**Background**
Rack power strips, generator leads and distribution boxes on 30 A three-phase supplies end in a cord that electricians cut and rewire on site. They need a rewirable twist-lock power plug, male, four poles plus earth, 120/208 V, that cannot be pulled out by its cord. It will sell at a middle price, 100,000 a year.

**Goals**
- Carry 30 A continuously on each pole.
- Take round five-core flexible cord of 18 to 29 mm, with 14 to 8 AWG conductors (up to 4.2 mm across when stripped).
- Hold the cord against a 133 N pull without loading the conductors.
- Be rewired with a hand screwdriver. Terminals must stand 2 N m, and no screw may drop out while the plug is open.
- Leave no live metal within reach once closed.
- Lock and release by hand, without tools.

**Constraints**
- Mates with a NEMA L21-30R socket (NEMA WD 6). Working sizes: blades 1.78 mm thick, outside radius 13.2 mm, centred at −2°, 93°, 178° and 276°; locking step 9 mm from the face; phase blades 19.5 mm proud, neutral 24.5 mm with an inward key; central earth pin 4.75 mm in diameter, 22.5 mm proud. Check all of these, and the blade widths, against the standard's sheet before tooling.
- At most 75 mm long behind the socket's face and 70 mm across, even with the cord entry fully open. At most 160 g without cord.
- Dry but dusty rooms, −40 to 60 °C. Self-extinguishing insulation (V-0). Withstand 2,000 V between poles.
- The maker moulds plastics and runs presses and assembly lines. Its regular suppliers offer die casting, turned parts, cold heading, powder metal, rubber, springs, plating, printing and standard fasteners.

The designer's answer:

**Five conductors behind a 48 mm face**

The socket fixes the front of this plug, so my freedom starts behind the face. Three loads matter. The cord pull of 133 N has to reach the socket through the blades without touching a conductor. The screwdriver puts 2 N m into each terminal. The hand's twist has to travel from the grip to the blades.

First I decide how the plug opens. A clamshell split lengthwise makes wiring easy, but its two seams run past all five terminals for the whole length, and its cross screws need room that the terminals already take. I choose a cartridge instead: a front body and a terminal cover hold all the live parts, and a one-piece tubular housing slides over them from the cord side. The housing's wall then closes every terminal opening. Two long screws from the face hold it.

The front body is a disc of 24 mm radius with a 3 mm face. The cover's floor ends 24.2 mm back, its wire sleeves end at 28.2 mm, and the housing's rear wall starts at 48.5 mm, so the conductors have room to fan out.

**Terminals that fit the radius**

An 8 AWG conductor looped round a 10-32 screw needs 4.83 + 2 × 4.2 = 13.2 mm of width. The earth terminal has to share the widest gap between blades, 98°, which is 22.6 mm along the blade circle. Three loops side by side need 26.4 mm between the outer two centres, before any wall. Setting the outer tails aside would win some of that back, but it would use the room of the screws that hold the cartridge together, so I drop the loops.

A fixed box with a travelling screw is narrower. But the phase screws' heads already reach up to 23.8 mm from the axis, and on an 8 AWG conductor a travelling screw would stand some 4 mm further out, through the housing wall. So I let the screw stay and the box move. The screw's tip stands on the outer face of the contact's tail. Turning it lifts a steel cage, whose floor presses the strands against the inner face. The opening is 4.4 × 5.0 mm and closes to nothing, so it covers 14 to 8 AWG. Nothing that turns touches the strands.

At 2 N m the clamp force is about 2 / (0.2 × 0.00483) = 2,070 N. With a thick conductor the cage's weakest section is its tapped top, 2.5 mm thick, with 5.2 mm of its length left beside the hole. With the load spread over the 5 mm span, 2,070 × 5 / 8 = 1,290 N mm over 5.4 mm³ gives about 240 MPa, against a yield of roughly 410 MPa for sintered copper steel. A 14 AWG conductor, about 1.9 mm wide, loads the 2 mm floor more narrowly: 2,070 × (5 − 0.95) / 4 = 2,100 N mm over 6.7 mm³, or about 310 MPa. That is below yield, though not generously, and leaves out the notches at the window's 0.3 mm corners, so the cage isn't proved before its test.

The phase and neutral screws are brass with low round heads. The earth tail sits 2 mm further out, at 15.2 mm, where a headed screw would pass the bore, so its screw is a headless set screw. It is case-hardened steel, because I expect a brass slot to give way below 2 N m.

**Blades that hold the pull**

The blades are C260 brass, 1.78 mm thick, curved in front and flattened into a 4.6 mm tail. The tightest current path is a tail at its 0.2 mm serrations: 30 / (4.6 × 1.58) = 4.1 A/mm².

The socket holds the heads, so a cord pull drags the front body back along the blades. A half-sheared lug on each blade bears behind the face, on about 2.5 mm². Shared by four, 133 N gives about 13 MPa on the nylon; a single blade carrying it all would give 53 MPa. For the push of insertion, each tail's end is wedged in a tapered seat in the cover.

The two wide phase blades have the same front but different tails. One tail is set 1.4 mm to one side. The other goes 2.7 mm to the opposite side, because on the first one's side its cage would run into a cover screw's post. That costs a separate blanking tool.

The earth pin is a headed brass part, nickel-plated, riveted to a stamped strap that ends in the fifth tail.

**One clamp for 18 to 29 mm**

A single pair of jaws that bites an 18 mm cord and also admits a 29 mm one needs nearly 15 mm of travel. Its screws would then stick out about 8 mm on the thinnest cord, and the open jaw would use almost all of the 70 mm allowed. So the jaws have a 14.6 mm radius bore and two removable toothed inserts. Both stay in up to 21.5 mm, only the moving jaw's up to 25 mm, and neither above that. Travel drops to 8 mm. Shut with both inserts, the teeth are 14.4 mm apart, so an 18 mm cord is squeezed by 20%.

One jaw is fixed by tenons in the rear wall. The other slides on two low rails. Two 4 × 25 mm thread-forming screws pass through fins on the housing, and at the widest gap they are still 8.1 mm deep in the moving jaw, about two diameters. The pull goes through jaws, screws and fins into the housing, then through the two face screws into the front body. The conductors stay slack as long as the cord doesn't slip in the jaws.

Whether the clamp screws can take this isn't shown yet. Their weakest section is the thread's core, about 2.5 mm across. Tightened to 1.2 N m, a screw pulls with at most about 1.2 / (0.2 × 0.004) = 1,500 N, or 310 MPa in the core. The moving jaw takes half the cord's pull, 33 N on each screw. At the bottom of the open jaw's bore, 17 mm from the fin, that adds 33 × 17 / 1.53 = 370 MPa of bending. The screws are of class 10.9 steel, which yields at about 900 MPa, and the sum is 680 MPa. But tightening also twists the core. If all of the 1.2 N m reached it, 1,200 / 3.07 = 390 MPa of shear would make that √(680² + 3 × 390²) = 960 MPa, past yield. Friction under the head takes a share, which has to be measured. Unless it is large enough, the screws need a thicker core or a lower torque before release.

A chloroprene seal with a 15 mm hole stretches round the cord inside the rear wall.

**Grip and closing**

The housing has eight panels of ten grooves, 0.55 mm deep, for the twist. A key carries the torque into the cover. The 3.5 mm face screws have 12 mm of thread at the tip and a 2.7 mm shank behind it. Their thread is driven once through a 3.0 mm hole in the front body, after which they cannot fall out. Beads make the cover's windows 0.6 to 0.7 mm narrower than the terminal screws and keep them in.

**Making 100,000 a year**

Housing, front body, cover, jaws and inserts are PA6 V0 mouldings. The cover's pockets and windows open to the front and its wire funnels to the rear, so neither it nor the front body needs slides. The housing needs one side core for the fins' holes. Hollows in the cover and jaws keep the walls even and save mass. Blades and strap come from one brass strip thickness, pierced and blanked flat before forming. The pin is cold-headed. The cages have one section along the wire, so they can be pressed and sintered, then tapped and zinc-plated. The seal is moulded rubber with nibs that strip from the mould. All screws are bought.

**Assembly**

The seal is buttoned into the housing. The inserts snap into the jaws, the jaws go on and the clamp screws are started. The pin is riveted to its strap. Each tail gets a cage and a screw, and the five poles drop into the cover, earth first. The front body goes over the blades, and two 2.9 mm screws from behind close it and wedge the tails. The cartridge slides into the housing along its key, and the face screws go in last.

**Check against the brief**

- Socket fit: built to the working sizes; these and the blade widths still to be checked against the standard's sheet.
- 30 A continuous: 4.1 A/mm² at worst; temperature rise to be tested.
- Cord 18 to 29 mm: met. The jaws' bore is the tightest place, at 29.2 mm; the entry hole is 30 mm and the fins are 30.4 mm apart.
- Conductors 14 to 8 AWG: met, with 4.4 mm holes for 4.2 mm.
- 133 N pull: to be tested, once the clamp screws' core and torque are settled. Start with a 25 mm cord and no inserts, which the shut jaws squeeze by only 9%.
- 2 N m at the terminals: to be tested, first with 14 AWG, which loads the cage's floor most narrowly.
- Hand screwdriver: met; every screw has a slot or a cross recess.
- No screw drops out: met for face and terminal screws, missed for the clamp screws, which nothing stops if they are undone past the 8 mm opening. The cover screws aren't undone in rewiring. Before release the clamp screws must be made captive, and any thinner shanks must pass the 133 N pull. Still to be worked out is a hole that lets the thread in at assembly and then holds it, with over 8.1 mm of free travel, so that the thread leaves the moving jaw before it meets that hole.
- No live metal in reach: met once the housing is on. The gap at its mouth is 0.4 mm, and the cages start 6.8 mm behind it.
- Locking by hand: no tool needed; turning effort to be tested in a socket.
- Length: met, 66.6 of 75 mm.
- Width: met, 61.6 of 70 mm from the collar to the fully open jaw.
- Mass: met, 137 of 160 g.
- V-0 insulation: specified for the nylon. Its rating at the 1.1 mm walls, and the seal rubber's, must be confirmed before release.
- 2,000 V: to be tested.
- −40 to 60 °C and dust: to be tested. The seal's lip will be stiff at the cold end, and it holds no pressure.
- Cost: not costed.

Some trade-offs remain. The earth pin leads the phase blades by 3 mm, but the neutral is 2 mm longer than the pin and may touch first; I want that settled with the standard's sheet. The earth has to make first and break last, and I count that as missed until the sheet and the socket's contact depths show that it does. If they don't, the pin or the neutral must change length, within the sheet's limits, before either is tooled. The model still has the pin and neutral at their present lengths, and clamp screws that are not yet captive. The user has to pick the right inserts for the cord, and can lose the ones taken out. With the jaws fully shut, the clamp screws' flat ends stand about 1.7 mm out of the moving jaw. Fully open, that jaw has less than 1 mm of its rails left, so the screws alone keep it square.

design.py (build123d, millimetres) builds the pieces and their assembly, and ends with product, the parts list, where each made piece names the folder of its shop programs. Its other words: bodies: what moves as one, the first standing still; joins: how the copies of a body hold; joints: a tree, each at 0 in the pose drawn; after: joints that move first; stops: copies that meet at the end of a range; couples: gears, screws, belts and cables; followers: pushed along until they touch; order: each copy with the way it comes from, and how far; show: about six seconds of the product at work; stands: false if it is held, hung or bolted down; mounted: what a wall, door or bench holds; set: formed after fitting; comes_out: pulls right out; pushed: stays until it is moved on; part_of: the larger machine; carries: the load of its use; yearly: how many are made in a year; spec: the ratings, loads, sizes and flows of such a product; tools: tool points with their payload.

FILE: design.py
"""Rewirable twist-lock plug, NEMA L21-30P: 30 A, 120/208 V three-phase, five wires."""
from math import cos, radians, sin, tan

from build123d import *


# The plug's axis is z, its face is z = 0 and the blades point to +z. Angles run from the upper fin, on +x.
DRAFT, PLAY, FIT = 0.6, 0.2, 0.05
SLOPE = tan(radians(DRAFT))

# Mating face, for an L21-30R socket. Blade thickness and pin diameter are those of NEMA WD 6; the rest must be checked against it before tooling.
BLADE_T, BLADE_R, BLADE_L, NEUTRAL_L = 1.78, 13.2, 19.5, 24.5
PIN_D, PIN_L, NOSE_R = 4.75, 22.5, 2.2
LOCK_Z, DETENT_D, DETENT_Z = 9, 3.2, 15.2
COIN, COIN_L, BEND_R, FORM_W = 0.2, 1.3, 1.5, 17.4
POLES = (-2, 93, 178, 276)  # X, Y, Z, W: uneven, so that the plug enters one way only
# Blades: half width of the root, the two edges of the neck and of the head, length, place of the detent hole; how far the tail is set aside
WIDE = dict(root=5.2, neck=(-3.8, 2.2), head=(-3.8, 4.8), tip=BLADE_L, detent=(-0.5, DETENT_Z), aside=1.4)
NARROW = dict(root=3.9, neck=(-3.9, 1.5), head=(-3.9, 3.9), tip=BLADE_L, detent=(-0.8, DETENT_Z), aside=-1.2)
OFFSET = WIDE | dict(aside=-2.7)
NEUTRAL = dict(root=5.7, neck=(-2.5, 3.2), head=(-2.5, 5.7), tip=NEUTRAL_L, detent=(0.3, 17), aside=2, key=(10.2, 21.2))
BLADES = (WIDE, NARROW, OFFSET, NEUTRAL)
TAB_FROM, TAB_TO, TAB_LEG = 13, 80, 0.8  # the neutral's key tab: angles of its bend, straight end
TAB_END = (BLADE_R - BLADE_T - BEND_R) * cos(radians(TAB_FROM)) + BEND_R * cos(radians(TAB_TO)) - TAB_LEG

# Front body and cover
BODY_R, FACE_EDGE = 24, 0.3
SCREW_AT, SCREW_R, NOTCH_W, NOTCH_Z = -38, 20.5, 8.4, -4.7
FACE_T, JOINT_Z, BODY_WALL, RIB_T, THIN_WALL = 3, -7.5, 2, 1.6, 1.1
POCKET_Z, COVER_T, CAGE_PLAY, PAD_T = -21.2, 3, 0.15, 2
FUNNEL_R, FUNNEL_H, WIRE_D = 3.6, 4, 4.4
COVER_SCREWS, POST_R, POST_D, POST_Z = (30, 197), 19, 5.8, -14
KEY_AT, KEY_R, KEY_W = 253, 22.4, 2.6
SEAT_Z, WELL_Z = POCKET_Z - COVER_T, POST_Z - COVER_T

# Five box terminals, for 14 to 8 AWG: the screw's tip stands on the contact's tail and lifts a cage, whose floor presses the wire against the tail
TAIL_W, TAIL_END, TERMINAL_Z, ROOT_Z, TAIL_Z, FLAT_Z = 4.6, -23, -16, -3.4, -7.2, -10.5
LUG_W, LUG_L, LUG_H = 5, 1.4, 0.7  # half-sheared from each blade, to take the pull behind the face
SERRATIONS, SERRATION_W = (-3, 3), 0.8  # grooves in the tails that grip the strands
WIRE_GAP, CAGE_L, CAGE_TOP, CAGE_SIDE, CAGE_FLOOR, CAGE_R = 4.4, 10, 2.5, 1.5, 2, 2.2
TERMINAL_D, TERMINAL_L, GROUND_L, PITCH = 4.83, 7.94, 7.14, 0.794  # 10-32 UNF x 5/16, so that the cage shuts short of the thread's run-out; the headless ground screw x 9/32
HEAD_D, HEAD_H, HEAD_R, BEAD_L = 7.9, 2.2, 2, 0.7  # a low round head that stays inside the cover, and the ramp of the bead over it
WINDOW_W, GROUND_WINDOW = 7.2, 4.2  # a little narrower than the screws, to keep them in
GROUND_AT, STRAP_R, COLLAR_D, RIVET_D, RIVET_HEAD, RIVET_T, EDGE_R = 224, 15.2, 7, 3, 4.5, 1.2, 0.3
CAGE_W, CAGE_IN, STRAP_Z = TAIL_W + 2 * (PLAY + CAGE_SIDE), -BLADE_T - WIRE_GAP - CAGE_FLOOR, JOINT_Z + BLADE_T
# X, Y, Z, W and ground: the middle of each tail's outer face, with x along the screw
TAILS = [*[Rot(0, 0, a) * Pos(BLADE_R, sizes["aside"]) for a, sizes in zip(POLES, BLADES)], Rot(0, 0, GROUND_AT) * Pos(STRAP_R, 0)]

# Housing
MOUTH_Z, MOUTH_R, BORE_R = -4.2, 26.45, 24.35
GRIP_Z, COLLAR_Z, REAR_Z, COLLAR_R = -42.3, -44.8, -51, 28
PANELS, GROOVES, GROOVE_STEP, GROOVE_W, GROOVE_DEPTH = 8, 10, 3.4, 1.15, 0.55
FIN_T, FIN_IN, FIN_OUT, FIN_TIP, END_Z = 4.7, 15.2, 27.3, 26.6, -66.3
REAR_T, CORD_D, CORD_Y, BOSS_D, BOSS_HOLE, BOSS_CORE, BOSS_SHIFT, SEAT_RIBS = 2.5, 30, -2.9, 7, 16.5, 4.5, 0.5, 4
RAIL_X, RAIL_W, RAIL_L, RAIL_H, TENON_X, TENON_W, TENON_T = 20, 2, 11, 1.4, 18.5, 3.6, 3
SEAL_R, SEAL_T, LIP_T, SEAL_HOLE = 23.7, 1.6, 0.8, 15
NIBS, NIB_R, NIB_D, NIB_L, BARB_D = (45, 110, 225, 290), 21.5, 3, 1.2, 4.2
FLOOR_Z = REAR_Z + REAR_T

# Assembly screws, 3.5 thread-forming; captive, since only their relieved shanks pass the front body's holes
SCREW_D, SCREW_LEAD, SCREW_HOLE, PILOT_D = 3.5, 1.575, 3.8, 2.8
SCREW_L, THREAD_L, SHANK_D, CAPTIVE_HOLE = 35, 12, 2.7, 3

# Cord clamp: for cords of 17.8 to 21.5 with both inserts, to 25 with the thread jaw's alone, to 29.2 with none; each enters at a gap of 7.6
JAW_R, JAW_T, JAW_FLAT, CLAMP_GAP = 25.6, 15.4, 23, 5.5
CLAMP_X, CLAMP_Z, CLAMP_SEAT, CLAMP_POCKET, CLAMP_HEAD = 19.3, -58.9, 6.5, 8.4, 7.6
CLAMP_D, CLAMP_L, CLAMP_LEAD, CLAMP_HOLE, CLAMP_PILOT = 4, 25, 1.8, 4.3, 3.2  # thread-forming, 2 d deep in the nylon at the widest gap
JAW_WALL, JAW_RIB, HEAD_HOLLOW, THREAD_HOLLOW, CLAMP_MAX = 2.8, 2.2, 14, 17, 8
GRIP_R, GRIP_Y, INSERT_T, TEETH, TOOTH_H, PEG_D, PEG_L = 14.6, -3.2, 3, 3, 1.2, 2.6, 6
HOOK_W, HOOK_T, HOOK_Y, HOOK_Z, BARB_H, BARB_L = 4, 1, 19, 4.5, 0.75, 2.6  # the insert's snap arm
JAW_FACE = Plane((0, FIN_T / 2, CLAMP_Z), x_dir=(1, 0, 0), z_dir=(0, 1, 0))

ON_END = (Align.CENTER, Align.CENTER, Align.MIN)
HANGING = (Align.CENTER, Align.CENTER, Align.MAX)
OUTWARD = (Align.MIN, Align.CENTER)


def turned(*angles):
    return Locations(*[Rot(0, 0, a) for a in angles])


def polar(r, angle):
    return r * cos(radians(angle)), r * sin(radians(angle))


def seats(grow=0):
    """The housing's screw bosses and the ribs on which the cover seats."""
    with BuildSketch() as section:
        with PolarLocations(SCREW_R, 2, SCREW_AT):
            Circle(BOSS_D / 2 + grow)
            Rectangle(4.2, BOSS_D - 1 + 2 * grow, align=OUTWARD)
        with PolarLocations(BODY_R - 2.5 - grow, SEAT_RIBS, SCREW_AT + 180 / SEAT_RIBS):
            Rectangle(3.3 + grow, 1.4 + 2 * grow, align=OUTWARD)
    return section.sketch


def key_section(grow=0):
    with BuildSketch() as section, Locations(Rot(0, 0, KEY_AT) * Pos(KEY_R - grow, 0)):
        Rectangle(2.4 + grow, KEY_W + 2 * grow, align=OUTWARD)
    return section.sketch


def make_housing():
    grip_r = MOUTH_R + (MOUTH_Z - GRIP_Z) * SLOPE
    with BuildPart() as groove:
        with BuildSketch(Plane.XY.offset(GRIP_Z)), Locations((grip_r - GROOVE_DEPTH, 0)):
            Polygon((0, 0), (1.5 * GROOVE_DEPTH, -0.75 * GROOVE_W), (1.5 * GROOVE_DEPTH, 0.75 * GROOVE_W), align=None)
        extrude(amount=MOUTH_Z - GRIP_Z + 1, dir=(-1.3 * SLOPE, 0, 1))
    with BuildPart() as housing:
        with BuildSketch(Plane.XZ) as wall:
            Polygon((BORE_R, MOUTH_Z), (BORE_R - (MOUTH_Z - FLOOR_Z) * SLOPE, FLOOR_Z), (0, FLOOR_Z), (0, REAR_Z), (COLLAR_R, REAR_Z),
                    (COLLAR_R - 0.1, COLLAR_Z), (grip_r, GRIP_Z), (MOUTH_R, MOUTH_Z), align=None)
            fillet(wall.vertices().group_by(Axis.Y)[1].sort_by(Axis.X)[-1], 1)
            fillet(wall.vertices().group_by(Axis.Y)[-1], FACE_EDGE)
        revolve(axis=Axis.Z)
        # ribbed panels between smooth bands
        with turned(*[360 / PANELS * (p + 0.5) + GROOVE_STEP * (g - (GROOVES - 1) / 2) for p in range(PANELS) for g in range(GROOVES)]):
            add(groove.part, mode=Mode.SUBTRACT)
        # screw bosses, seat ribs and key
        for z, section in ((SEAT_Z, seats()), (JOINT_Z - 1, key_section())):
            with BuildSketch(Plane.XY.offset(z)):
                add(section)
            extrude(amount=FLOOR_Z - z - 1, taper=-DRAFT)
        with PolarLocations(SCREW_R, 2, SCREW_AT):
            with Locations((0, 0, SEAT_Z)):
                Cone(PILOT_D / 2 - 0.08, PILOT_D / 2 + 0.08, BOSS_HOLE, align=HANGING, mode=Mode.SUBTRACT)
            with Locations((BOSS_SHIFT, 0, REAR_Z)):
                Cone(BOSS_CORE / 2, BOSS_CORE / 2 - 0.15, SEAT_Z - BOSS_HOLE - 1.5 - REAR_Z, align=ON_END, mode=Mode.SUBTRACT)
        # in the rear wall: the cord hole, mortises for the head jaw and stepped holes for the seal's nibs
        with BuildSketch(Plane.XY.offset(REAR_Z)):
            with Locations((0, CORD_Y)):
                Circle(CORD_D / 2)
            with Locations((0, FIN_T / 2)), GridLocations(2 * TENON_X, 0, 2, 1):
                Rectangle(TENON_W + PLAY, TENON_T + PLAY / 2, align=(Align.CENTER, Align.MIN))
        extrude(amount=REAR_T, mode=Mode.SUBTRACT)
        with Locations(*[Plane((*polar(NIB_R, a), REAR_Z), z_dir=(0, 0, -1)) for a in NIBS]):
            CounterBoreHole(NIB_D / 2, BARB_D / 2 + PLAY, REAR_T - NIB_L, REAR_T)
        # fins that carry the clamp screws, and the rails that guide the thread jaw
        with BuildPart() as fin:
            for z, x0, x1, t in ((REAR_Z, FIN_IN, FIN_OUT, FIN_T), (END_Z, FIN_IN + 0.3, FIN_TIP, FIN_T - 0.3)):
                with BuildSketch(Plane.XY.offset(z)), Locations((x0, 0)):
                    Rectangle(x1 - x0, t, align=OUTWARD)
            loft()
            fillet(fin.edges().group_by(Axis.Z)[0] + fin.edges().group_by(Axis.Z)[1], 0.4)
            with Locations((CLAMP_X, 0, CLAMP_Z)):
                Cylinder(CLAMP_HOLE / 2, 2 * FIN_T, rotation=(90, 0, 0), mode=Mode.SUBTRACT)
            with Locations((RAIL_X, 0, REAR_Z)):
                Box(RAIL_W, RAIL_L, RAIL_H, align=(Align.CENTER, Align.MAX, Align.MAX))
        add(fin.part.mirror(Plane.YZ))
    return housing.part


def make_dust_seal():
    """A flange on the rear wall, buttoned in by four nibs, and a thin lip that stretches round the cord."""
    with BuildPart() as seal:
        with BuildSketch(Plane.XY.offset(FLOOR_Z)):
            Circle(SEAL_R)
            add([seats(2 * PLAY), key_section(3 * PLAY)], mode=Mode.SUBTRACT)
            with Locations((0, CORD_Y / 2)):
                Circle(SEAL_HOLE / 2, mode=Mode.SUBTRACT)
        extrude(amount=SEAL_T)
        with Locations((0, CORD_Y, FLOOR_Z + LIP_T)):
            Cone(CORD_D / 2 + 1, CORD_D / 2 + 1 + SEAL_T, SEAL_T, align=ON_END, mode=Mode.SUBTRACT)
        with Locations(*[(*polar(NIB_R, a), FLOOR_Z - NIB_L) for a in NIBS]):
            Cylinder(NIB_D / 2, NIB_L, align=ON_END)
            Cone(NIB_D / 2 - PLAY, BARB_D / 2, REAR_T - NIB_L, align=HANGING)
    return seal.part


def blade_section(depth, key=False):
    """All that lies under the blade's curve, at that depth from its inner face."""
    r = BLADE_R - BLADE_T + depth
    side = FORM_W / 2
    edge = (r * r - side * side) ** 0.5
    with BuildSketch() as section:
        with BuildLine():
            if key:
                arc = ThreePointArc((edge, side), (r, 0), polar(r, -TAB_FROM))
                bend = JernArc(arc @ 1, arc % 1, BEND_R + depth, TAB_FROM - TAB_TO)
                leg = PolarLine(bend @ 1, 4, direction=bend % 1)
                Polyline(leg @ 1, (0, (leg @ 1).Y), (0, side), (edge, side))
            else:
                ThreePointArc((edge, side), (r, 0), (edge, -side))
                Polyline((edge, -side), (0, -side), (0, side), (edge, side))
        make_face()
    return section.sketch


def blade_form(depth, key=False):
    """All that lies under a blade: curved in front, flattened toward the tail."""
    with BuildPart() as form:
        with BuildSketch(Plane.XY.offset(ROOT_Z - 1)):
            add(blade_section(depth))
        with BuildSketch(Plane.XY.offset(FLAT_Z)) as flat:
            Rectangle(BLADE_R - BLADE_T + depth, FORM_W, align=OUTWARD)
        loft()
        extrude(flat.sketch, amount=TAIL_END - FLAT_Z - 4)
        with BuildSketch(Plane.XY.offset(ROOT_Z - 1)):
            add(blade_section(depth))
        extrude(amount=LOCK_Z / 2 - ROOT_Z + 1)
        with BuildSketch(Plane.XY.offset(LOCK_Z / 2)):
            add(blade_section(depth, key))
        extrude(amount=NEUTRAL_L)
    return form.part


def blade_outline(root, neck, head, tip, detent, aside, key=None):
    """A blade seen from outside: x across it, y along the plug."""
    left, right = aside - TAIL_W / 2, aside + TAIL_W / 2
    with BuildSketch() as outline:
        Polygon((left, TAIL_END), (right, TAIL_END), (right, TAIL_Z), (root, ROOT_Z), (root, 0), (-root, 0), (-root, ROOT_Z), (left, TAIL_Z), align=None)
        for across, along in [(neck, (0, LOCK_Z)), (head, (LOCK_Z, tip))] + ([((-root - 1, 0), key)] if key else []):
            with Locations((across[0], along[0])):
                Rectangle(across[1] - across[0], along[1] - along[0], align=Align.MIN)
        corners = outline.vertices().group_by(Axis.Y)
        fillet([v for row in corners[:-1] for v in row], 0.6)
        fillet(outline.vertices().group_by(Axis.Y)[-1], 1.3)
        with Locations(detent):
            Circle(DETENT_D / 2, mode=Mode.SUBTRACT)
    return outline.sketch


def coining(tip, head, aside, **_):
    """What the die presses out of a blade: a lead-in on both faces of its end, and the tail's serrations."""
    with BuildPart() as coins:
        with BuildSketch(Plane.XZ):
            for r, coin in ((BLADE_R, COIN), (BLADE_R - BLADE_T, -COIN)):
                Polygon((r + coin, tip - 2 * COIN_L), (r + coin, tip + COIN_L), (r - 2 * coin, tip + COIN_L), align=None)
        revolve(axis=Axis.Z)
        with Locations((BLADE_R, sum(head) / 2, tip)):
            Box(BLADE_R, head[1] - head[0] + PLAY, 6 * COIN_L, mode=Mode.INTERSECT)
        with Locations(*[(BLADE_R - BLADE_T, aside, TERMINAL_Z + z) for z in SERRATIONS]):
            Box(2 * COIN, TAIL_W + PLAY, SERRATION_W)
    return coins.part


def lug(depth):
    """The lug on a blade's inner face, or the pit behind it."""
    with BuildPart() as rib:
        with BuildSketch(Plane.YZ.offset(BLADE_R - BLADE_T + depth - LUG_H)), Locations((0, -FACE_T - LUG_L / 2)):
            RectangleRounded(LUG_W, LUG_L, EDGE_R)
        extrude(amount=LUG_H + PLAY)
    return rib.part


def blade(sizes):
    with BuildPart() as part:
        add(blade_form(BLADE_T, "key" in sizes))
        add(blade_form(0, "key" in sizes), mode=Mode.SUBTRACT)
        with BuildSketch(Plane.YZ.offset(TAB_END)):
            add(blade_outline(**sizes))
        extrude(amount=BLADE_R, mode=Mode.INTERSECT)  # edges lie along the press stroke
        add(coining(**sizes), mode=Mode.SUBTRACT)
        add(lug(0))
        add(lug(BLADE_T), mode=Mode.SUBTRACT)
    return part.part


def make_wide_blade():
    return blade(WIDE)


def make_narrow_blade():
    return blade(NARROW)


def make_offset_blade():
    return blade(OFFSET)


def make_neutral_blade():
    return blade(NEUTRAL)


def make_front_body():
    joint = Plane.XY.offset(JOINT_Z)
    with BuildPart() as body:
        Cone(BODY_R + JOINT_Z * SLOPE, BODY_R, -JOINT_Z, align=HANGING)
        chamfer(body.edges().group_by(Axis.Z)[-1], FACE_EDGE)
        # a walled cell for each blade, and a well and channel for the ground pin and its strap
        with BuildSketch(joint):
            Circle(BODY_R - BODY_WALL)
            Circle(COLLAR_D / 2 + RIB_T, mode=Mode.SUBTRACT)
            with turned(SCREW_AT, SCREW_AT + 180, GROUND_AT, GROUND_AT + 180):
                Rectangle(BODY_R, RIB_T, align=OUTWARD, mode=Mode.SUBTRACT)
            with PolarLocations(SCREW_R + 3, 2, SCREW_AT):
                SlotCenterToCenter(6, NOTCH_W + 2 * THIN_WALL, mode=Mode.SUBTRACT)
            with Locations(*[Rot(0, 0, a) * Pos(POST_R, 0) for a in COVER_SCREWS]):
                Rectangle(POST_D, POST_D - 2, align=OUTWARD, mode=Mode.SUBTRACT)
            with turned(GROUND_AT):
                Rectangle(STRAP_R + 1, TAIL_W + 2 * (FIT + THIN_WALL), align=OUTWARD, mode=Mode.SUBTRACT)
                Rectangle(STRAP_R + 1, TAIL_W + PLAY, align=OUTWARD)
            Circle(COLLAR_D / 2 + 2 * FIT)
        extrude(amount=-FACE_T - JOINT_Z, taper=DRAFT, mode=Mode.SUBTRACT)
        # pads that enter the cover's pockets, to locate it and keep the cages in; posts for its screws
        with BuildSketch(Plane.XY.offset(TERMINAL_Z + CAGE_L / 2 + PLAY)), Locations(*[tail * Pos(PLAY, 0) for tail in TAILS]):
            Rectangle(PAD_T, CAGE_W + PLAY, align=OUTWARD)
        extrude(amount=-FACE_T - TERMINAL_Z - CAGE_L / 2, taper=-DRAFT)
        with Locations(*[(*polar(POST_R, a), POST_Z) for a in COVER_SCREWS]):
            Cone(POST_D / 2 - 0.1, POST_D / 2 + 0.02, -FACE_T - POST_Z, align=ON_END)
            Cone(2.4 / 2, 2.16 / 2, -FACE_T - POST_Z, align=ON_END, mode=Mode.SUBTRACT)
        # blade slots and pin hole
        for angle, sizes in zip(POLES, BLADES):
            with BuildSketch(Plane.XY.rotated((0, 0, angle))):
                add(blade_section(BLADE_T + FIT))
                add(blade_section(-FIT, "key" in sizes), mode=Mode.SUBTRACT)
                with Locations((TAB_END - FIT, 0)):
                    Rectangle(BLADE_R, 2 * (sizes["root"] + FIT), align=OUTWARD, mode=Mode.INTERSECT)
            extrude(amount=FACE_T, dir=(0, 0, -1), mode=Mode.SUBTRACT)
        Cylinder(PIN_D / 2 + FIT, FACE_T, align=HANGING, mode=Mode.SUBTRACT)
        # screw notches
        for angle in (SCREW_AT, SCREW_AT + 180):
            for z in (0, NOTCH_Z):
                with BuildSketch(Plane.XY.offset(z)), Locations(polar(SCREW_R + 3, angle)):
                    SlotCenterToCenter(6, NOTCH_W + 2 * z * SLOPE, rotation=angle)
            loft(mode=Mode.SUBTRACT)
        with PolarLocations(SCREW_R, 2, SCREW_AT):
            Hole(CAPTIVE_HOLE / 2)
    return body.part


def pocket(shoulder, lip, window):
    """Room for a cage and its screw, which narrows to a window for the driver."""
    side = CAGE_W / 2 + CAGE_PLAY
    half = [(CAGE_IN - CAGE_PLAY, side), (shoulder, side), (lip, WINDOW_W / 2), (BODY_R / 2, WINDOW_W / 2)]
    if window < WINDOW_W:
        half[3:] = [(lip, window / 2), (BODY_R / 2, window / 2)]
    with BuildSketch() as room:
        Polygon(*[(x, -y) for x, y in half], *half[::-1], align=None)
        fillet(room.vertices().group_by(Axis.X)[0], CAGE_R + CAGE_PLAY)
    return room.sketch

def make_terminal_cover():
    joint, depth = Plane.XY.offset(JOINT_Z), JOINT_Z - POCKET_Z
    wires = [tail * Pos(-BLADE_T - WIRE_GAP / 2, 0) for tail in TAILS]
    posts = [polar(POST_R, a) for a in COVER_SCREWS]
    with BuildSketch() as between:
        Circle(BODY_R - BODY_WALL)
        add(key_section(RIB_T + PLAY), mode=Mode.SUBTRACT)
        with Locations(*TAILS):
            Rectangle(2 * BLADE_R, CAGE_W + 2 * (CAGE_PLAY + RIB_T), mode=Mode.SUBTRACT)
        with PolarLocations(SCREW_R + 3, 2, SCREW_AT):
            SlotCenterToCenter(6, SCREW_HOLE + 2 * BODY_WALL, mode=Mode.SUBTRACT)
        with Locations(*posts):
            Circle(POST_D / 2 + RIB_T, mode=Mode.SUBTRACT)
    with BuildPart() as hollows:
        with BuildSketch(joint):
            add([face for face in between.faces() if face.area > 12])
            Circle(RIVET_HEAD / 2 + 2 * PLAY)
        extrude(amount=depth, taper=DRAFT)
        mirror(about=joint, mode=Mode.REPLACE)
    with BuildPart() as cover:
        with Locations((0, 0, JOINT_Z)):
            Cone(BODY_R + SEAT_Z * SLOPE, BODY_R + JOINT_Z * SLOPE, JOINT_Z - SEAT_Z, align=HANGING)
        # terminal pockets, and hollows between them and under the rivet's head
        with BuildSketch(Plane.XY.offset(POCKET_Z)):
            with Locations(*TAILS[:4]):
                add(pocket(TERMINAL_L + BEAD_L, TERMINAL_L + 2 * BEAD_L, WINDOW_W))
            with Locations(TAILS[4]):
                add(pocket(GROUND_L - 0.6, GROUND_L + 2 * FIT, GROUND_WINDOW))
        extrude(amount=depth, taper=-DRAFT, mode=Mode.SUBTRACT)
        add(hollows.part, mode=Mode.SUBTRACT)
        # tapered seats, in which the cover's screws wedge the tails' ends
        with BuildSketch(Plane.XY.offset(TAIL_END - PLAY)), Locations(*[tail * Pos(-BLADE_T / 2, 0) for tail in TAILS]):
            Rectangle(BLADE_T - FIT, TAIL_W - FIT)
        extrude(amount=POCKET_Z - TAIL_END + PLAY, taper=-6, mode=Mode.SUBTRACT)
        # five wire funnels
        with Locations(*wires):
            with Locations((0, 0, SEAT_Z)):
                Cone(FUNNEL_R + 1.2, FUNNEL_R + 1.3, FUNNEL_H, align=HANGING)
                Cone(FUNNEL_R, WIRE_D / 2, FUNNEL_R - WIRE_D / 2, align=HANGING, mode=Mode.SUBTRACT)
                Cylinder(WIRE_D / 2, COVER_T, align=ON_END, mode=Mode.SUBTRACT)
            with Locations((0, 0, SEAT_Z - FUNNEL_H)):
                Cone(FUNNEL_R + 0.1, FUNNEL_R, FUNNEL_H - FUNNEL_R + WIRE_D / 2, align=ON_END, mode=Mode.SUBTRACT)
            with Locations((WIRE_GAP / 2, 0, TAIL_END - PLAY)):
                Box(2, TAIL_W - 1.6, COVER_T, align=ON_END, mode=Mode.SUBTRACT)
        # keyway, and the holes of the assembly screws and of its own
        with BuildSketch(joint):
            add(key_section(PLAY))
        extrude(amount=SEAT_Z - JOINT_Z, taper=-DRAFT, mode=Mode.SUBTRACT)
        with Locations((0, 0, JOINT_Z)):
            with PolarLocations(SCREW_R, 2, SCREW_AT):
                Cone(SCREW_HOLE / 2, SCREW_HOLE / 2 + PLAY, JOINT_Z - SEAT_Z, align=HANGING, mode=Mode.SUBTRACT)
            with Locations(*posts):
                Cone(POST_D / 2, POST_D / 2 + PLAY, JOINT_Z - POST_Z, align=HANGING, mode=Mode.SUBTRACT)
                Hole(3.3 / 2)
        with Locations(*[(*post, WELL_Z) for post in posts]):
            Cone(POST_D / 2 + PLAY, POST_D / 2, WELL_Z - SEAT_Z, align=HANGING, mode=Mode.SUBTRACT)
    return cover.part


def cage_section():
    """A cage's outline and its window; open, its top lies on the tail at x = 0."""
    with BuildSketch() as outline, Locations((CAGE_IN, 0)):
        Rectangle(CAGE_TOP - CAGE_IN, CAGE_W, align=OUTWARD)
        fillet(outline.vertices().group_by(Axis.X)[0], CAGE_R)
        fillet(outline.vertices().group_by(Axis.X)[-1], 1)
    with BuildSketch() as window:
        RectangleRounded(BLADE_T + WIRE_GAP, TAIL_W + 2 * PLAY, EDGE_R, align=(Align.MAX, Align.CENTER))
    return outline.sketch, window.sketch


def make_clamp_cage():
    outline, window = cage_section()
    with BuildPart() as cage:
        with BuildSketch():
            add(outline)
            add(window, mode=Mode.SUBTRACT)
        extrude(amount=CAGE_L / 2, both=True)
        Cylinder(TERMINAL_D / 2, CAGE_TOP, rotation=(0, 90, 0), align=ON_END, mode=Mode.SUBTRACT)
    return cage.part


def make_ground_pin():
    with BuildPart() as pin:
        with Locations((0, 0, -FACE_T)):
            Cylinder(PIN_D / 2, PIN_L + FACE_T, align=ON_END)
            fillet(pin.edges().group_by(Axis.Z)[-1], NOSE_R)
            Cylinder(COLLAR_D / 2, -FACE_T - STRAP_Z, align=HANGING)
        with Locations((0, 0, JOINT_Z)):
            Cylinder(RIVET_D / 2, BLADE_T, align=ON_END)
            Cylinder(RIVET_HEAD / 2, RIVET_T, align=HANGING)
        fillet(pin.edges().filter_by(GeomType.CIRCLE).sort_by(SortBy.RADIUS)[-2:] + pin.edges().group_by(Axis.Z)[0], EDGE_R)
    return pin.part


def make_ground_terminal():
    """A strap: its eye is riveted to the pin, its tail is like the blades'."""
    inner = STRAP_R - BLADE_T
    with BuildPart() as strap:
        with BuildSketch(Plane.XZ) as side:
            Polygon((0, JOINT_Z), (inner, JOINT_Z), (inner, TAIL_END), (STRAP_R, TAIL_END), (STRAP_R, STRAP_Z), (0, STRAP_Z), align=None)
            fillet(side.vertices().sort_by_distance((inner, JOINT_Z))[0], BEND_R)
            fillet(side.vertices().sort_by_distance((STRAP_R, STRAP_Z))[0], BEND_R + BLADE_T)
        extrude(amount=TAIL_W / 2, both=True)
        with Locations((0, 0, JOINT_Z)):
            Cylinder(COLLAR_D / 2, BLADE_T, align=ON_END)
        fillet(strap.edges().filter_by(Axis.Z).filter_by_position(Axis.X, 0, COLLAR_D), 1)
        fillet(strap.edges().filter_by(Axis.X).group_by(Axis.Z)[0], 0.6)
        Hole(RIVET_D / 2 + FIT)
    return strap.part


def guide_grooves():
    with BuildPart() as grooves:
        with BuildSketch(JAW_FACE), Locations((0, CLAMP_Z - REAR_Z)), GridLocations(2 * RAIL_X, 0, 2, 1):
            Rectangle(RAIL_W + 2 * PLAY + 0.1, 2 * (RAIL_H + PLAY))
        extrude(amount=RAIL_L - FIN_T / 2 + PLAY, taper=DRAFT)
    return grooves.part


def hook_window():
    """In a jaw's rear wall: the insert's barb catches here, and is pressed back through it to take the insert out."""
    with BuildPart() as window, Locations((0, HOOK_Y - PLAY, CLAMP_Z - HOOK_Z)):
        Box(HOOK_W + 2 * PLAY, BARB_L + 2 * PLAY, JAW_R, align=(Align.CENTER, Align.MIN, Align.MAX))
    return window.part


def jaw(half_width, round_r, reach):
    """A hollow half round whose three ribs bite the cord; it is drawn from its mould along y."""
    with BuildPart() as hollow:
        with BuildSketch(JAW_FACE):
            Rectangle(2 * reach, JAW_T - 2 * JAW_WALL)
            Rectangle(2 * reach, JAW_RIB, mode=Mode.SUBTRACT)
            Circle(PEG_D / 2 + 1, mode=Mode.SUBTRACT)
            with GridLocations(2 * CLAMP_X, 0, 2, 1):
                Circle(CLAMP_D, mode=Mode.SUBTRACT)
        extrude(amount=JAW_R, taper=DRAFT)
        with Locations((0, 0, CLAMP_Z)):
            Cylinder(JAW_R - JAW_WALL, JAW_T, mode=Mode.INTERSECT)
    with BuildPart() as part:
        with BuildSketch(JAW_FACE):
            Rectangle(2 * half_width, JAW_T)
        extrude(amount=JAW_R, taper=DRAFT)
        with Locations((0, 0, CLAMP_Z)):
            Cylinder(JAW_R, JAW_T + 1, mode=Mode.INTERSECT)
        fillet([e for e in part.faces().sort_by(Axis.Z)[0].edges() if e.center().Y > FIN_T / 2 + 0.1], round_r)
        add(hollow.part, mode=Mode.SUBTRACT)
        with Locations((0, GRIP_Y, CLAMP_Z)):
            Cylinder(GRIP_R, JAW_T + 1, mode=Mode.SUBTRACT)
        with Locations(JAW_FACE):
            Cylinder(PEG_D / 2, GRIP_Y + GRIP_R + PEG_L + 0.5 - FIN_T / 2, align=ON_END, mode=Mode.SUBTRACT)
            Cone(PEG_D / 2, PEG_D / 2 - 0.4, JAW_R - JAW_WALL - FIN_T / 2, align=ON_END, mode=Mode.SUBTRACT)
        add(hook_window(), mode=Mode.SUBTRACT)
    return part.part


def make_head_jaw():
    with BuildPart() as part:
        add(jaw(JAW_R + 1, 4.5, HEAD_HOLLOW))
        with BuildSketch(JAW_FACE.offset(CLAMP_SEAT - FIN_T / 2)), GridLocations(2 * CLAMP_X, 0, 2, 1):
            Circle(CLAMP_POCKET / 2 - 0.1)
        extrude(amount=JAW_R, taper=-DRAFT, mode=Mode.SUBTRACT)
        with Locations(JAW_FACE), GridLocations(2 * CLAMP_X, 0, 2, 1):
            Cone(CLAMP_HOLE / 2 + 0.1, CLAMP_HOLE / 2 - 0.05, CLAMP_SEAT, align=ON_END, mode=Mode.SUBTRACT)
        # tenons in the housing's rear wall hold this jaw against the fins
        with BuildSketch(JAW_FACE), Locations((0, CLAMP_Z - FLOOR_Z + PLAY)), GridLocations(2 * TENON_X, 0, 2, 1):
            Rectangle(TENON_W, REAR_T + 1, align=(Align.CENTER, Align.MIN))
        extrude(amount=TENON_T, taper=DRAFT)
    return part.part


def make_thread_jaw():
    with BuildPart() as part:
        add(jaw(JAW_FLAT, 5, THREAD_HOLLOW))
        add(guide_grooves(), mode=Mode.SUBTRACT)
        with Locations(JAW_FACE), GridLocations(2 * CLAMP_X, 0, 2, 1):
            Cone(CLAMP_PILOT / 2 + 0.08, CLAMP_PILOT / 2 - 0.17, JAW_R - FIN_T / 2, align=ON_END, mode=Mode.SUBTRACT)
    return part.part


def make_clamp_insert():
    bore, width = GRIP_R - INSERT_T, JAW_T - 1
    root, end = GRIP_Y + GRIP_R - 1, HOOK_Y + BARB_L
    lean = (HOOK_Y - root) * SLOPE
    with BuildPart() as hook:
        with BuildSketch(Plane.YZ), Locations((0, CLAMP_Z + HOOK_Z)):
            Polygon((root, -HOOK_T - 2 * lean), (end, -HOOK_T), (end, -PLAY), (HOOK_Y + 0.6, BARB_H), (HOOK_Y, BARB_H), (HOOK_Y, 0), (root, -lean), align=None)
        extrude(amount=HOOK_W, both=True)
        with BuildSketch(JAW_FACE.offset(root - FIN_T / 2)):
            Rectangle(HOOK_W, JAW_T)
        extrude(amount=GRIP_R, taper=DRAFT, mode=Mode.INTERSECT)
    with BuildPart() as insert:
        with BuildSketch(Plane.XZ.offset(-GRIP_Y)), Locations((bore, CLAMP_Z)):
            Rectangle(INSERT_T, JAW_T, align=OUTWARD)
            with GridLocations(0, width / TEETH, 1, TEETH):
                Polygon((0, -1.2), (0, 1.2), (-TOOTH_H, 0.3), (-TOOTH_H, -0.3), align=None)
        revolve(axis=Axis((0, GRIP_Y, 0), (0, 0, 1)), revolution_arc=180)
        with BuildSketch(JAW_FACE.offset(0.5)):
            Rectangle(2 * GRIP_R, width)
        extrude(amount=GRIP_R, taper=DRAFT, mode=Mode.INTERSECT)
        # a peg that locates it, and a snap arm over a notch for the mould's steel
        with Locations(JAW_FACE.offset(root - FIN_T / 2)):
            Cylinder(PEG_D / 2 - PLAY / 2, PEG_L + 1, align=ON_END)
        chamfer(insert.edges().group_by(Axis.Y)[-1], 0.4)
        with Locations((0, 0, CLAMP_Z + HOOK_Z - lean)):
            Box(HOOK_W + 1, 2 * GRIP_R, JAW_T, align=ON_END, mode=Mode.SUBTRACT)
        add(hook.part)
        mirror(about=Plane.XY.offset(CLAMP_Z), mode=Mode.REPLACE)
    return insert.part


def screw(d, length, head_d, head_h, point, head_r=None):
    """A bought screw with a rounded head and a cross recess; point: the length and the end diameter of its tip."""
    with BuildPart() as part:
        with BuildSketch(Plane.XZ) as side:
            Polygon((0, -length), (point[1] / 2, -length), (d / 2, point[0] - length), (d / 2, 0), (head_d / 2, 0), (head_d / 2, head_h), (0, head_h), align=None)
            fillet(side.vertices().sort_by_distance((head_d / 2, head_h))[0], head_r or head_h / 2)
        revolve(axis=Axis.Z)
        with BuildSketch(Plane.XZ):
            Polygon((-0.3 * head_d, head_h), (-0.1 * head_d, head_h / 4), (0.1 * head_d, head_h / 4), (0.3 * head_d, head_h), align=None)
        slot = extrude(amount=d / 8, both=True, mode=Mode.SUBTRACT)
        add(slot.rotate(Axis.Z, 90), mode=Mode.SUBTRACT)
    return part.part


def make_assembly_screw():
    with BuildPart() as part:
        add(screw(SCREW_D, SCREW_L, 6.6, 2.9, (2.8, 0.7)))
        with BuildSketch():
            Circle(SCREW_D)
            Circle(SHANK_D / 2, mode=Mode.SUBTRACT)
        extrude(amount=THREAD_L - SCREW_L, mode=Mode.SUBTRACT)
    return part.part


def make_clamp_screw():
    return screw(CLAMP_D, CLAMP_L, CLAMP_HEAD, 3, (0.6, 3))


def make_cover_screw():
    return screw(2.9, 13, 5.5, 2.4, (2.3, 0.6))


def make_terminal_screw():
    return screw(TERMINAL_D, TERMINAL_L, HEAD_D, HEAD_H, (0.4, 4), HEAD_R)


def make_ground_screw():
    with BuildPart() as part:
        Cylinder(TERMINAL_D / 2, GROUND_L, align=HANGING)
        chamfer(part.edges().group_by(Axis.Z)[0], 0.4)
        Box(0.8, TERMINAL_D, 1.2, align=HANGING, mode=Mode.SUBTRACT)
    return part.part


PLUG = Plane((0, 0, COLLAR_R), x_dir=(0, 0, 1), z_dir=(1, 0, 0)).location
FAR_JAW = PLUG * Rot(0, 0, 180) * Pos(0, CLAMP_GAP, 0)
ASSEMBLY_SCREWS = [PLUG * Pos(*polar(SCREW_R, SCREW_AT + a), NOTCH_Z) for a in (0, 180)]
CLAMP_SCREWS = [PLUG * Pos(x, CLAMP_SEAT, CLAMP_Z) * Rot(-90, 0, 0) for x in (CLAMP_X, -CLAMP_X)]
TERMINAL_SCREWS = [PLUG * tail * Pos(length, 0, TERMINAL_Z) * Rot(0, 90, 0) for tail, length in zip(TAILS, [TERMINAL_L] * len(BLADES) + [GROUND_L])]

if __name__ == "__main__":
    cage, insert = make_clamp_cage(), make_clamp_insert()
    terminal_screw, cover_screw, clamp_screw, assembly_screw = make_terminal_screw(), make_cover_screw(), make_clamp_screw(), make_assembly_screw()
    assembly = Compound(children=[
        PLUG * make_housing(),  # Housing-1
        PLUG * make_dust_seal(),  # Dust seal-1
        PLUG * make_front_body(),  # Front body-1
        PLUG * make_terminal_cover(),  # Terminal cover-1
        PLUG * Rot(0, 0, POLES[0]) * make_wide_blade(),  # Wide blade-1
        PLUG * Rot(0, 0, POLES[1]) * make_narrow_blade(),  # Narrow blade-1
        PLUG * Rot(0, 0, POLES[2]) * make_offset_blade(),  # Offset blade-1
        PLUG * Rot(0, 0, POLES[3]) * make_neutral_blade(),  # Neutral blade-1
        PLUG * make_ground_pin(),  # Ground pin-1
        PLUG * Rot(0, 0, GROUND_AT) * make_ground_terminal(),  # Ground terminal-1
        *[PLUG * tail * Pos(0, 0, TERMINAL_Z) * cage for tail in TAILS],  # Clamp cage
        *[place * terminal_screw for place in TERMINAL_SCREWS[:3]],  # Phase screw
        TERMINAL_SCREWS[3] * terminal_screw,  # Neutral screw-1
        TERMINAL_SCREWS[4] * make_ground_screw(),  # Ground screw-1
        *[PLUG * Pos(*polar(POST_R, a), WELL_Z) * Rot(180, 0, 0) * cover_screw for a in COVER_SCREWS],  # Cover screw
        *[place * assembly_screw for place in ASSEMBLY_SCREWS],  # Assembly screw
        PLUG * make_head_jaw(),  # Head jaw-1
        FAR_JAW * make_thread_jaw(),  # Thread jaw-1
        *[place * insert for place in (PLUG, FAR_JAW)],  # Clamp insert
        *[place * clamp_screw for place in CLAMP_SCREWS],  # Clamp screw
    ])


def at(place):
    return list(place.position)


def way(place):
    return list(Plane(place).z_dir)


def bought_screw(name, material, finish, grams, d, pitch, length, plain=0):
    return {"bought": name, "material": material, "finish": finish, "grams": grams, "threads": [{"male": True, "d": d, "pitch": pitch, "from": [0, 0, -plain], "to": [0, 0, -length]}]}


FRONT, REAR, NEAR, FAR = [1, 0, 0], [-1, 0, 0], [0, -1, 0], [0, 1, 0]
CONTACTS = ["Wide blade-1", "Narrow blade-1", "Offset blade-1", "Neutral blade-1"]
TERMINALS = list(zip("XYZWG", [*CONTACTS, "Ground terminal-1"], [f"Clamp cage-{n}" for n in range(1, 6)],
                     ["Phase screw-1", "Phase screw-2", "Phase screw-3", "Neutral screw-1", "Ground screw-1"], TERMINAL_SCREWS))
NYLON, BRASS, RUBBER, CAGE_STEEL = "PA6 V0", "brass C260", "rubber CR", "sintered steel"
TEN_32 = (TERMINAL_D, PITCH)
DRAW_OFF, SCREW_OUT = MOUTH_Z - SEAT_Z, SCREW_L - THREAD_L + JOINT_Z - NOTCH_Z  # travel until the housing is off the cover, and an assembly screw's thread meets the front body
UNSCREWED = {f"assembly screw {n}": 360 * SCREW_OUT / SCREW_LEAD for n in (1, 2)}
CLAMP_SHUT, CLAMP_OUT = -360 * CLAMP_GAP / CLAMP_LEAD, 360 * (CLAMP_L - CLAMP_SEAT - FIN_T / 2 - CLAMP_GAP) / CLAMP_LEAD
CAGE_SHUT = -360 * WIRE_GAP / PITCH

product = {
    "name": "Twist-lock three-phase plug, NEMA L21-30P",
    "yearly": 100000,
    "pieces": {
        "Housing": {"folder": "housing", "material": NYLON, "finish": "#232327 plastic"},
        "Dust seal": {"folder": "dust_seal", "material": RUBBER, "finish": "black rubber"},
        "Front body": {"folder": "front_body", "material": NYLON, "finish": "#2e2e33 plastic"},
        "Terminal cover": {"folder": "terminal_cover", "material": NYLON, "finish": "#2e2e33 plastic"},
        "Wide blade": {"folder": "wide_blade", "material": BRASS, "finish": "brass"},
        "Narrow blade": {"folder": "narrow_blade", "material": BRASS, "finish": "brass"},
        "Offset blade": {"folder": "offset_blade", "material": BRASS, "finish": "brass"},
        "Neutral blade": {"folder": "neutral_blade", "material": BRASS, "finish": "brass"},
        "Ground pin": {"folder": "ground_pin", "material": BRASS, "finish": "#8d9096 nickel", "set": True},
        "Ground terminal": {"folder": "ground_terminal", "material": BRASS, "finish": "brass"},
        "Clamp cage": {"folder": "clamp_cage", "material": CAGE_STEEL, "finish": "zinc steel"},
        "Head jaw": {"folder": "head_jaw", "material": NYLON, "finish": "#151517 plastic"},
        "Thread jaw": {"folder": "thread_jaw", "material": NYLON, "finish": "#151517 plastic"},
        "Clamp insert": {"folder": "clamp_insert", "material": NYLON, "finish": "#151517 plastic"},
        "Phase screw": bought_screw("round head terminal screw 10-32 x 5/16, flat end, brass", "brass", "brass", 1.8, *TEN_32, TERMINAL_L),
        "Neutral screw": bought_screw("round head terminal screw 10-32 x 5/16, flat end, nickel-plated brass", "brass", "nickel", 1.8, *TEN_32, TERMINAL_L),
        "Ground screw": bought_screw("slotted set screw 10-32 x 9/32, flat end, case-hardened steel, zinc-plated, dyed green", "steel", "green paint", 0.8, *TEN_32, GROUND_L),
        "Cover screw": {"bought": "TAPPING 2.9x13", "finish": "zinc steel"},
        "Assembly screw": bought_screw("captive thread-forming pan head screw 3.5 x 35, relieved shank", "steel", "zinc steel", 2.2, SCREW_D, -SCREW_LEAD, SCREW_L, SCREW_L - THREAD_L),
        "Clamp screw": bought_screw("thread-forming pan head screw for plastics 4 x 25, flat end, class 10.9", "steel", "zinc steel", 2.6, CLAMP_D, -CLAMP_LEAD, CLAMP_L),
    },
    "bodies": {
        "front": ["Front body-1", "Terminal cover-1", "Cover screw-1", "Cover screw-2", "Ground terminal-1", "Ground pin-1", *CONTACTS],
        "housing": ["Housing-1", "Dust seal-1", "Head jaw-1", "Clamp insert-1"],
        "thread jaw": ["Thread jaw-1", "Clamp insert-2"],
        **{f"{kind} screw {n}": [f"{kind.title()} screw-{n}"] for kind in ("assembly", "clamp") for n in (1, 2)},
        **{f"cage {pole}": [cage] for pole, _, cage, _, _ in TERMINALS},
        **{f"screw {pole}": [bolt] for pole, _, _, bolt, _ in TERMINALS},
    },
    "joins": [["Ground pin-1", "Ground terminal-1", "stake"], ["Dust seal-1", "Housing-1", "snap"], ["Clamp insert-1", "Head jaw-1", "snap"], ["Clamp insert-2", "Thread jaw-1", "snap"]],
    "joints": [
        {"name": "clamp", "type": "slide", "on": "housing", "moves": "thread jaw", "at": at(CLAMP_SCREWS[0]), "axis": NEAR, "range": [CLAMP_GAP - CLAMP_MAX, CLAMP_GAP]},
        *[{"name": f"clamp screw {n}", "type": "screw", "on": "thread jaw", "moves": f"clamp screw {n}", "at": at(place), "axis": NEAR, "pitch": CLAMP_LEAD,
           "range": [CLAMP_SHUT, CLAMP_OUT], "comes_out": True} for n, place in enumerate(CLAMP_SCREWS, 1)],
        *[{"name": name, "type": "screw", "on": "housing", "moves": name, "at": at(place), "axis": FRONT, "pitch": SCREW_LEAD, "range": [0, turn]}
          for (name, turn), place in zip(UNSCREWED.items(), ASSEMBLY_SCREWS)],
        {"name": "open", "type": "slide", "on": "front", "moves": "housing", "at": at(PLUG), "axis": REAR, "range": [0, DRAW_OFF], "after": UNSCREWED, "comes_out": True},
        *[{"name": f"screw {pole}", "type": "hinge", "on": "front", "moves": f"screw {pole}", "at": at(place), "axis": way(place), "range": [CAGE_SHUT, 0]} for pole, *_, place in TERMINALS],
        *[{"name": f"cage {pole}", "type": "slide", "on": "front", "moves": f"cage {pole}", "at": at(place), "axis": way(place), "range": [0, WIRE_GAP]} for pole, *_, place in TERMINALS],
    ],
    "couples": [{"follows": f"cage {pole}", "drive": f"screw {pole}", "ratio": -PITCH / 360, "between": [cage, bolt]} for pole, _, cage, bolt, _ in TERMINALS],
    "followers": [{"joint": "clamp", "between": [f"Clamp screw-{n}", "Head jaw-1"], "pushed": True} for n in (1, 2)],  # the screws' heads close it; the jacket or a finger opens it
    "stops": [
        {"joint": "clamp", "at": CLAMP_GAP, "between": ["Thread jaw-1", "Housing-1"]},
        {"joint": "open", "at": 0, "between": ["Terminal cover-1", "Housing-1"]},
        *[{"joint": f"cage {pole}", "at": end, "between": [cage, contact]} for pole, contact, cage, *_ in TERMINALS for end in (0, WIRE_GAP)],
    ],

    "order": [
        {"put": ["Housing-1"]},
        {"put": ["Dust seal-1"], "from": FRONT, "travel": 50},
        {"group": "head jaw", "steps": [{"put": ["Head jaw-1"]}, {"put": ["Clamp insert-1"], "from": FAR, "travel": 20}]},
        {"group": "thread jaw", "steps": [{"put": ["Thread jaw-1"]}, {"put": ["Clamp insert-2"], "from": NEAR, "travel": 20}]},
        {"put": ["@head jaw"], "from": REAR, "travel": 20},
        {"put": ["@thread jaw"], "from": FAR, "travel": 30},
        {"put": ["Clamp screw-1", "Clamp screw-2"], "from": NEAR, "travel": 50},
        {"group": "ground", "steps": [{"put": ["Ground terminal-1"]}, {"put": ["Ground pin-1"], "from": FRONT, "travel": 10}]},
        *[{"group": f"pole {pole}", "steps": [{"put": ["@ground" if pole == "G" else contact]}, {"put": [cage], "from": REAR, "travel": 15}, {"put": [bolt], "from": way(place), "travel": 10}]}
          for pole, contact, cage, bolt, place in TERMINALS],
        {"group": "front", "steps": [
            {"put": ["Terminal cover-1"]},
            *[{"put": [f"@pole {pole}"], "from": FRONT, "travel": 20} for pole in "GXYZW"],
            {"put": ["Front body-1"], "from": FRONT, "travel": 45},
            {"put": ["Cover screw-1", "Cover screw-2"], "from": REAR, "travel": 25}]},
        {"put": ["@front"], "from": FRONT, "travel": 35},
        {"put": ["Assembly screw-1", "Assembly screw-2"], "from": FRONT, "travel": 70},
    ],
    "show": [
        {"move": UNSCREWED, "seconds": 0.9},
        {"move": {"open": DRAW_OFF}, "seconds": 0.8},
        {"move": {f"screw {pole}": 0.7 * CAGE_SHUT for pole, *_ in TERMINALS}, "seconds": 1.4},
        {"move": {"open": 0}, "seconds": 0.8},
        {"move": dict.fromkeys(UNSCREWED, 0), "seconds": 0.9},
        {"move": {f"clamp screw {n}": 0.8 * CLAMP_SHUT for n in (1, 2)}, "seconds": 1.4},
    ],
    "carries": [{"on": ["Head jaw-1", "Thread jaw-1"], "newtons": 133, "way": REAR}],
    "stands": False,
    "mounted": CONTACTS,  # the socket holds the plug by its blades
    "part_of": "supply cord of a rack power strip, plugged into a NEMA L21-30R socket",
    "spec": {
        "volts": 208,
        "amps": {name: 30 for name in CONTACTS},
        "grams": 137,
        "loads": [{"joint": "screw X", "newton_metres": 2}, {"joint": "screw G", "newton_metres": 2}, {"joint": "clamp screw 1", "newton_metres": 1.2}],
        "mates": [["Front body-1", "NEMA L21-30P"]],  # the blades and pin on this face, with estimated widths and angles
        "swap": {"pull": REAR, "grip": "Housing-1", "tools": False},
    },
}
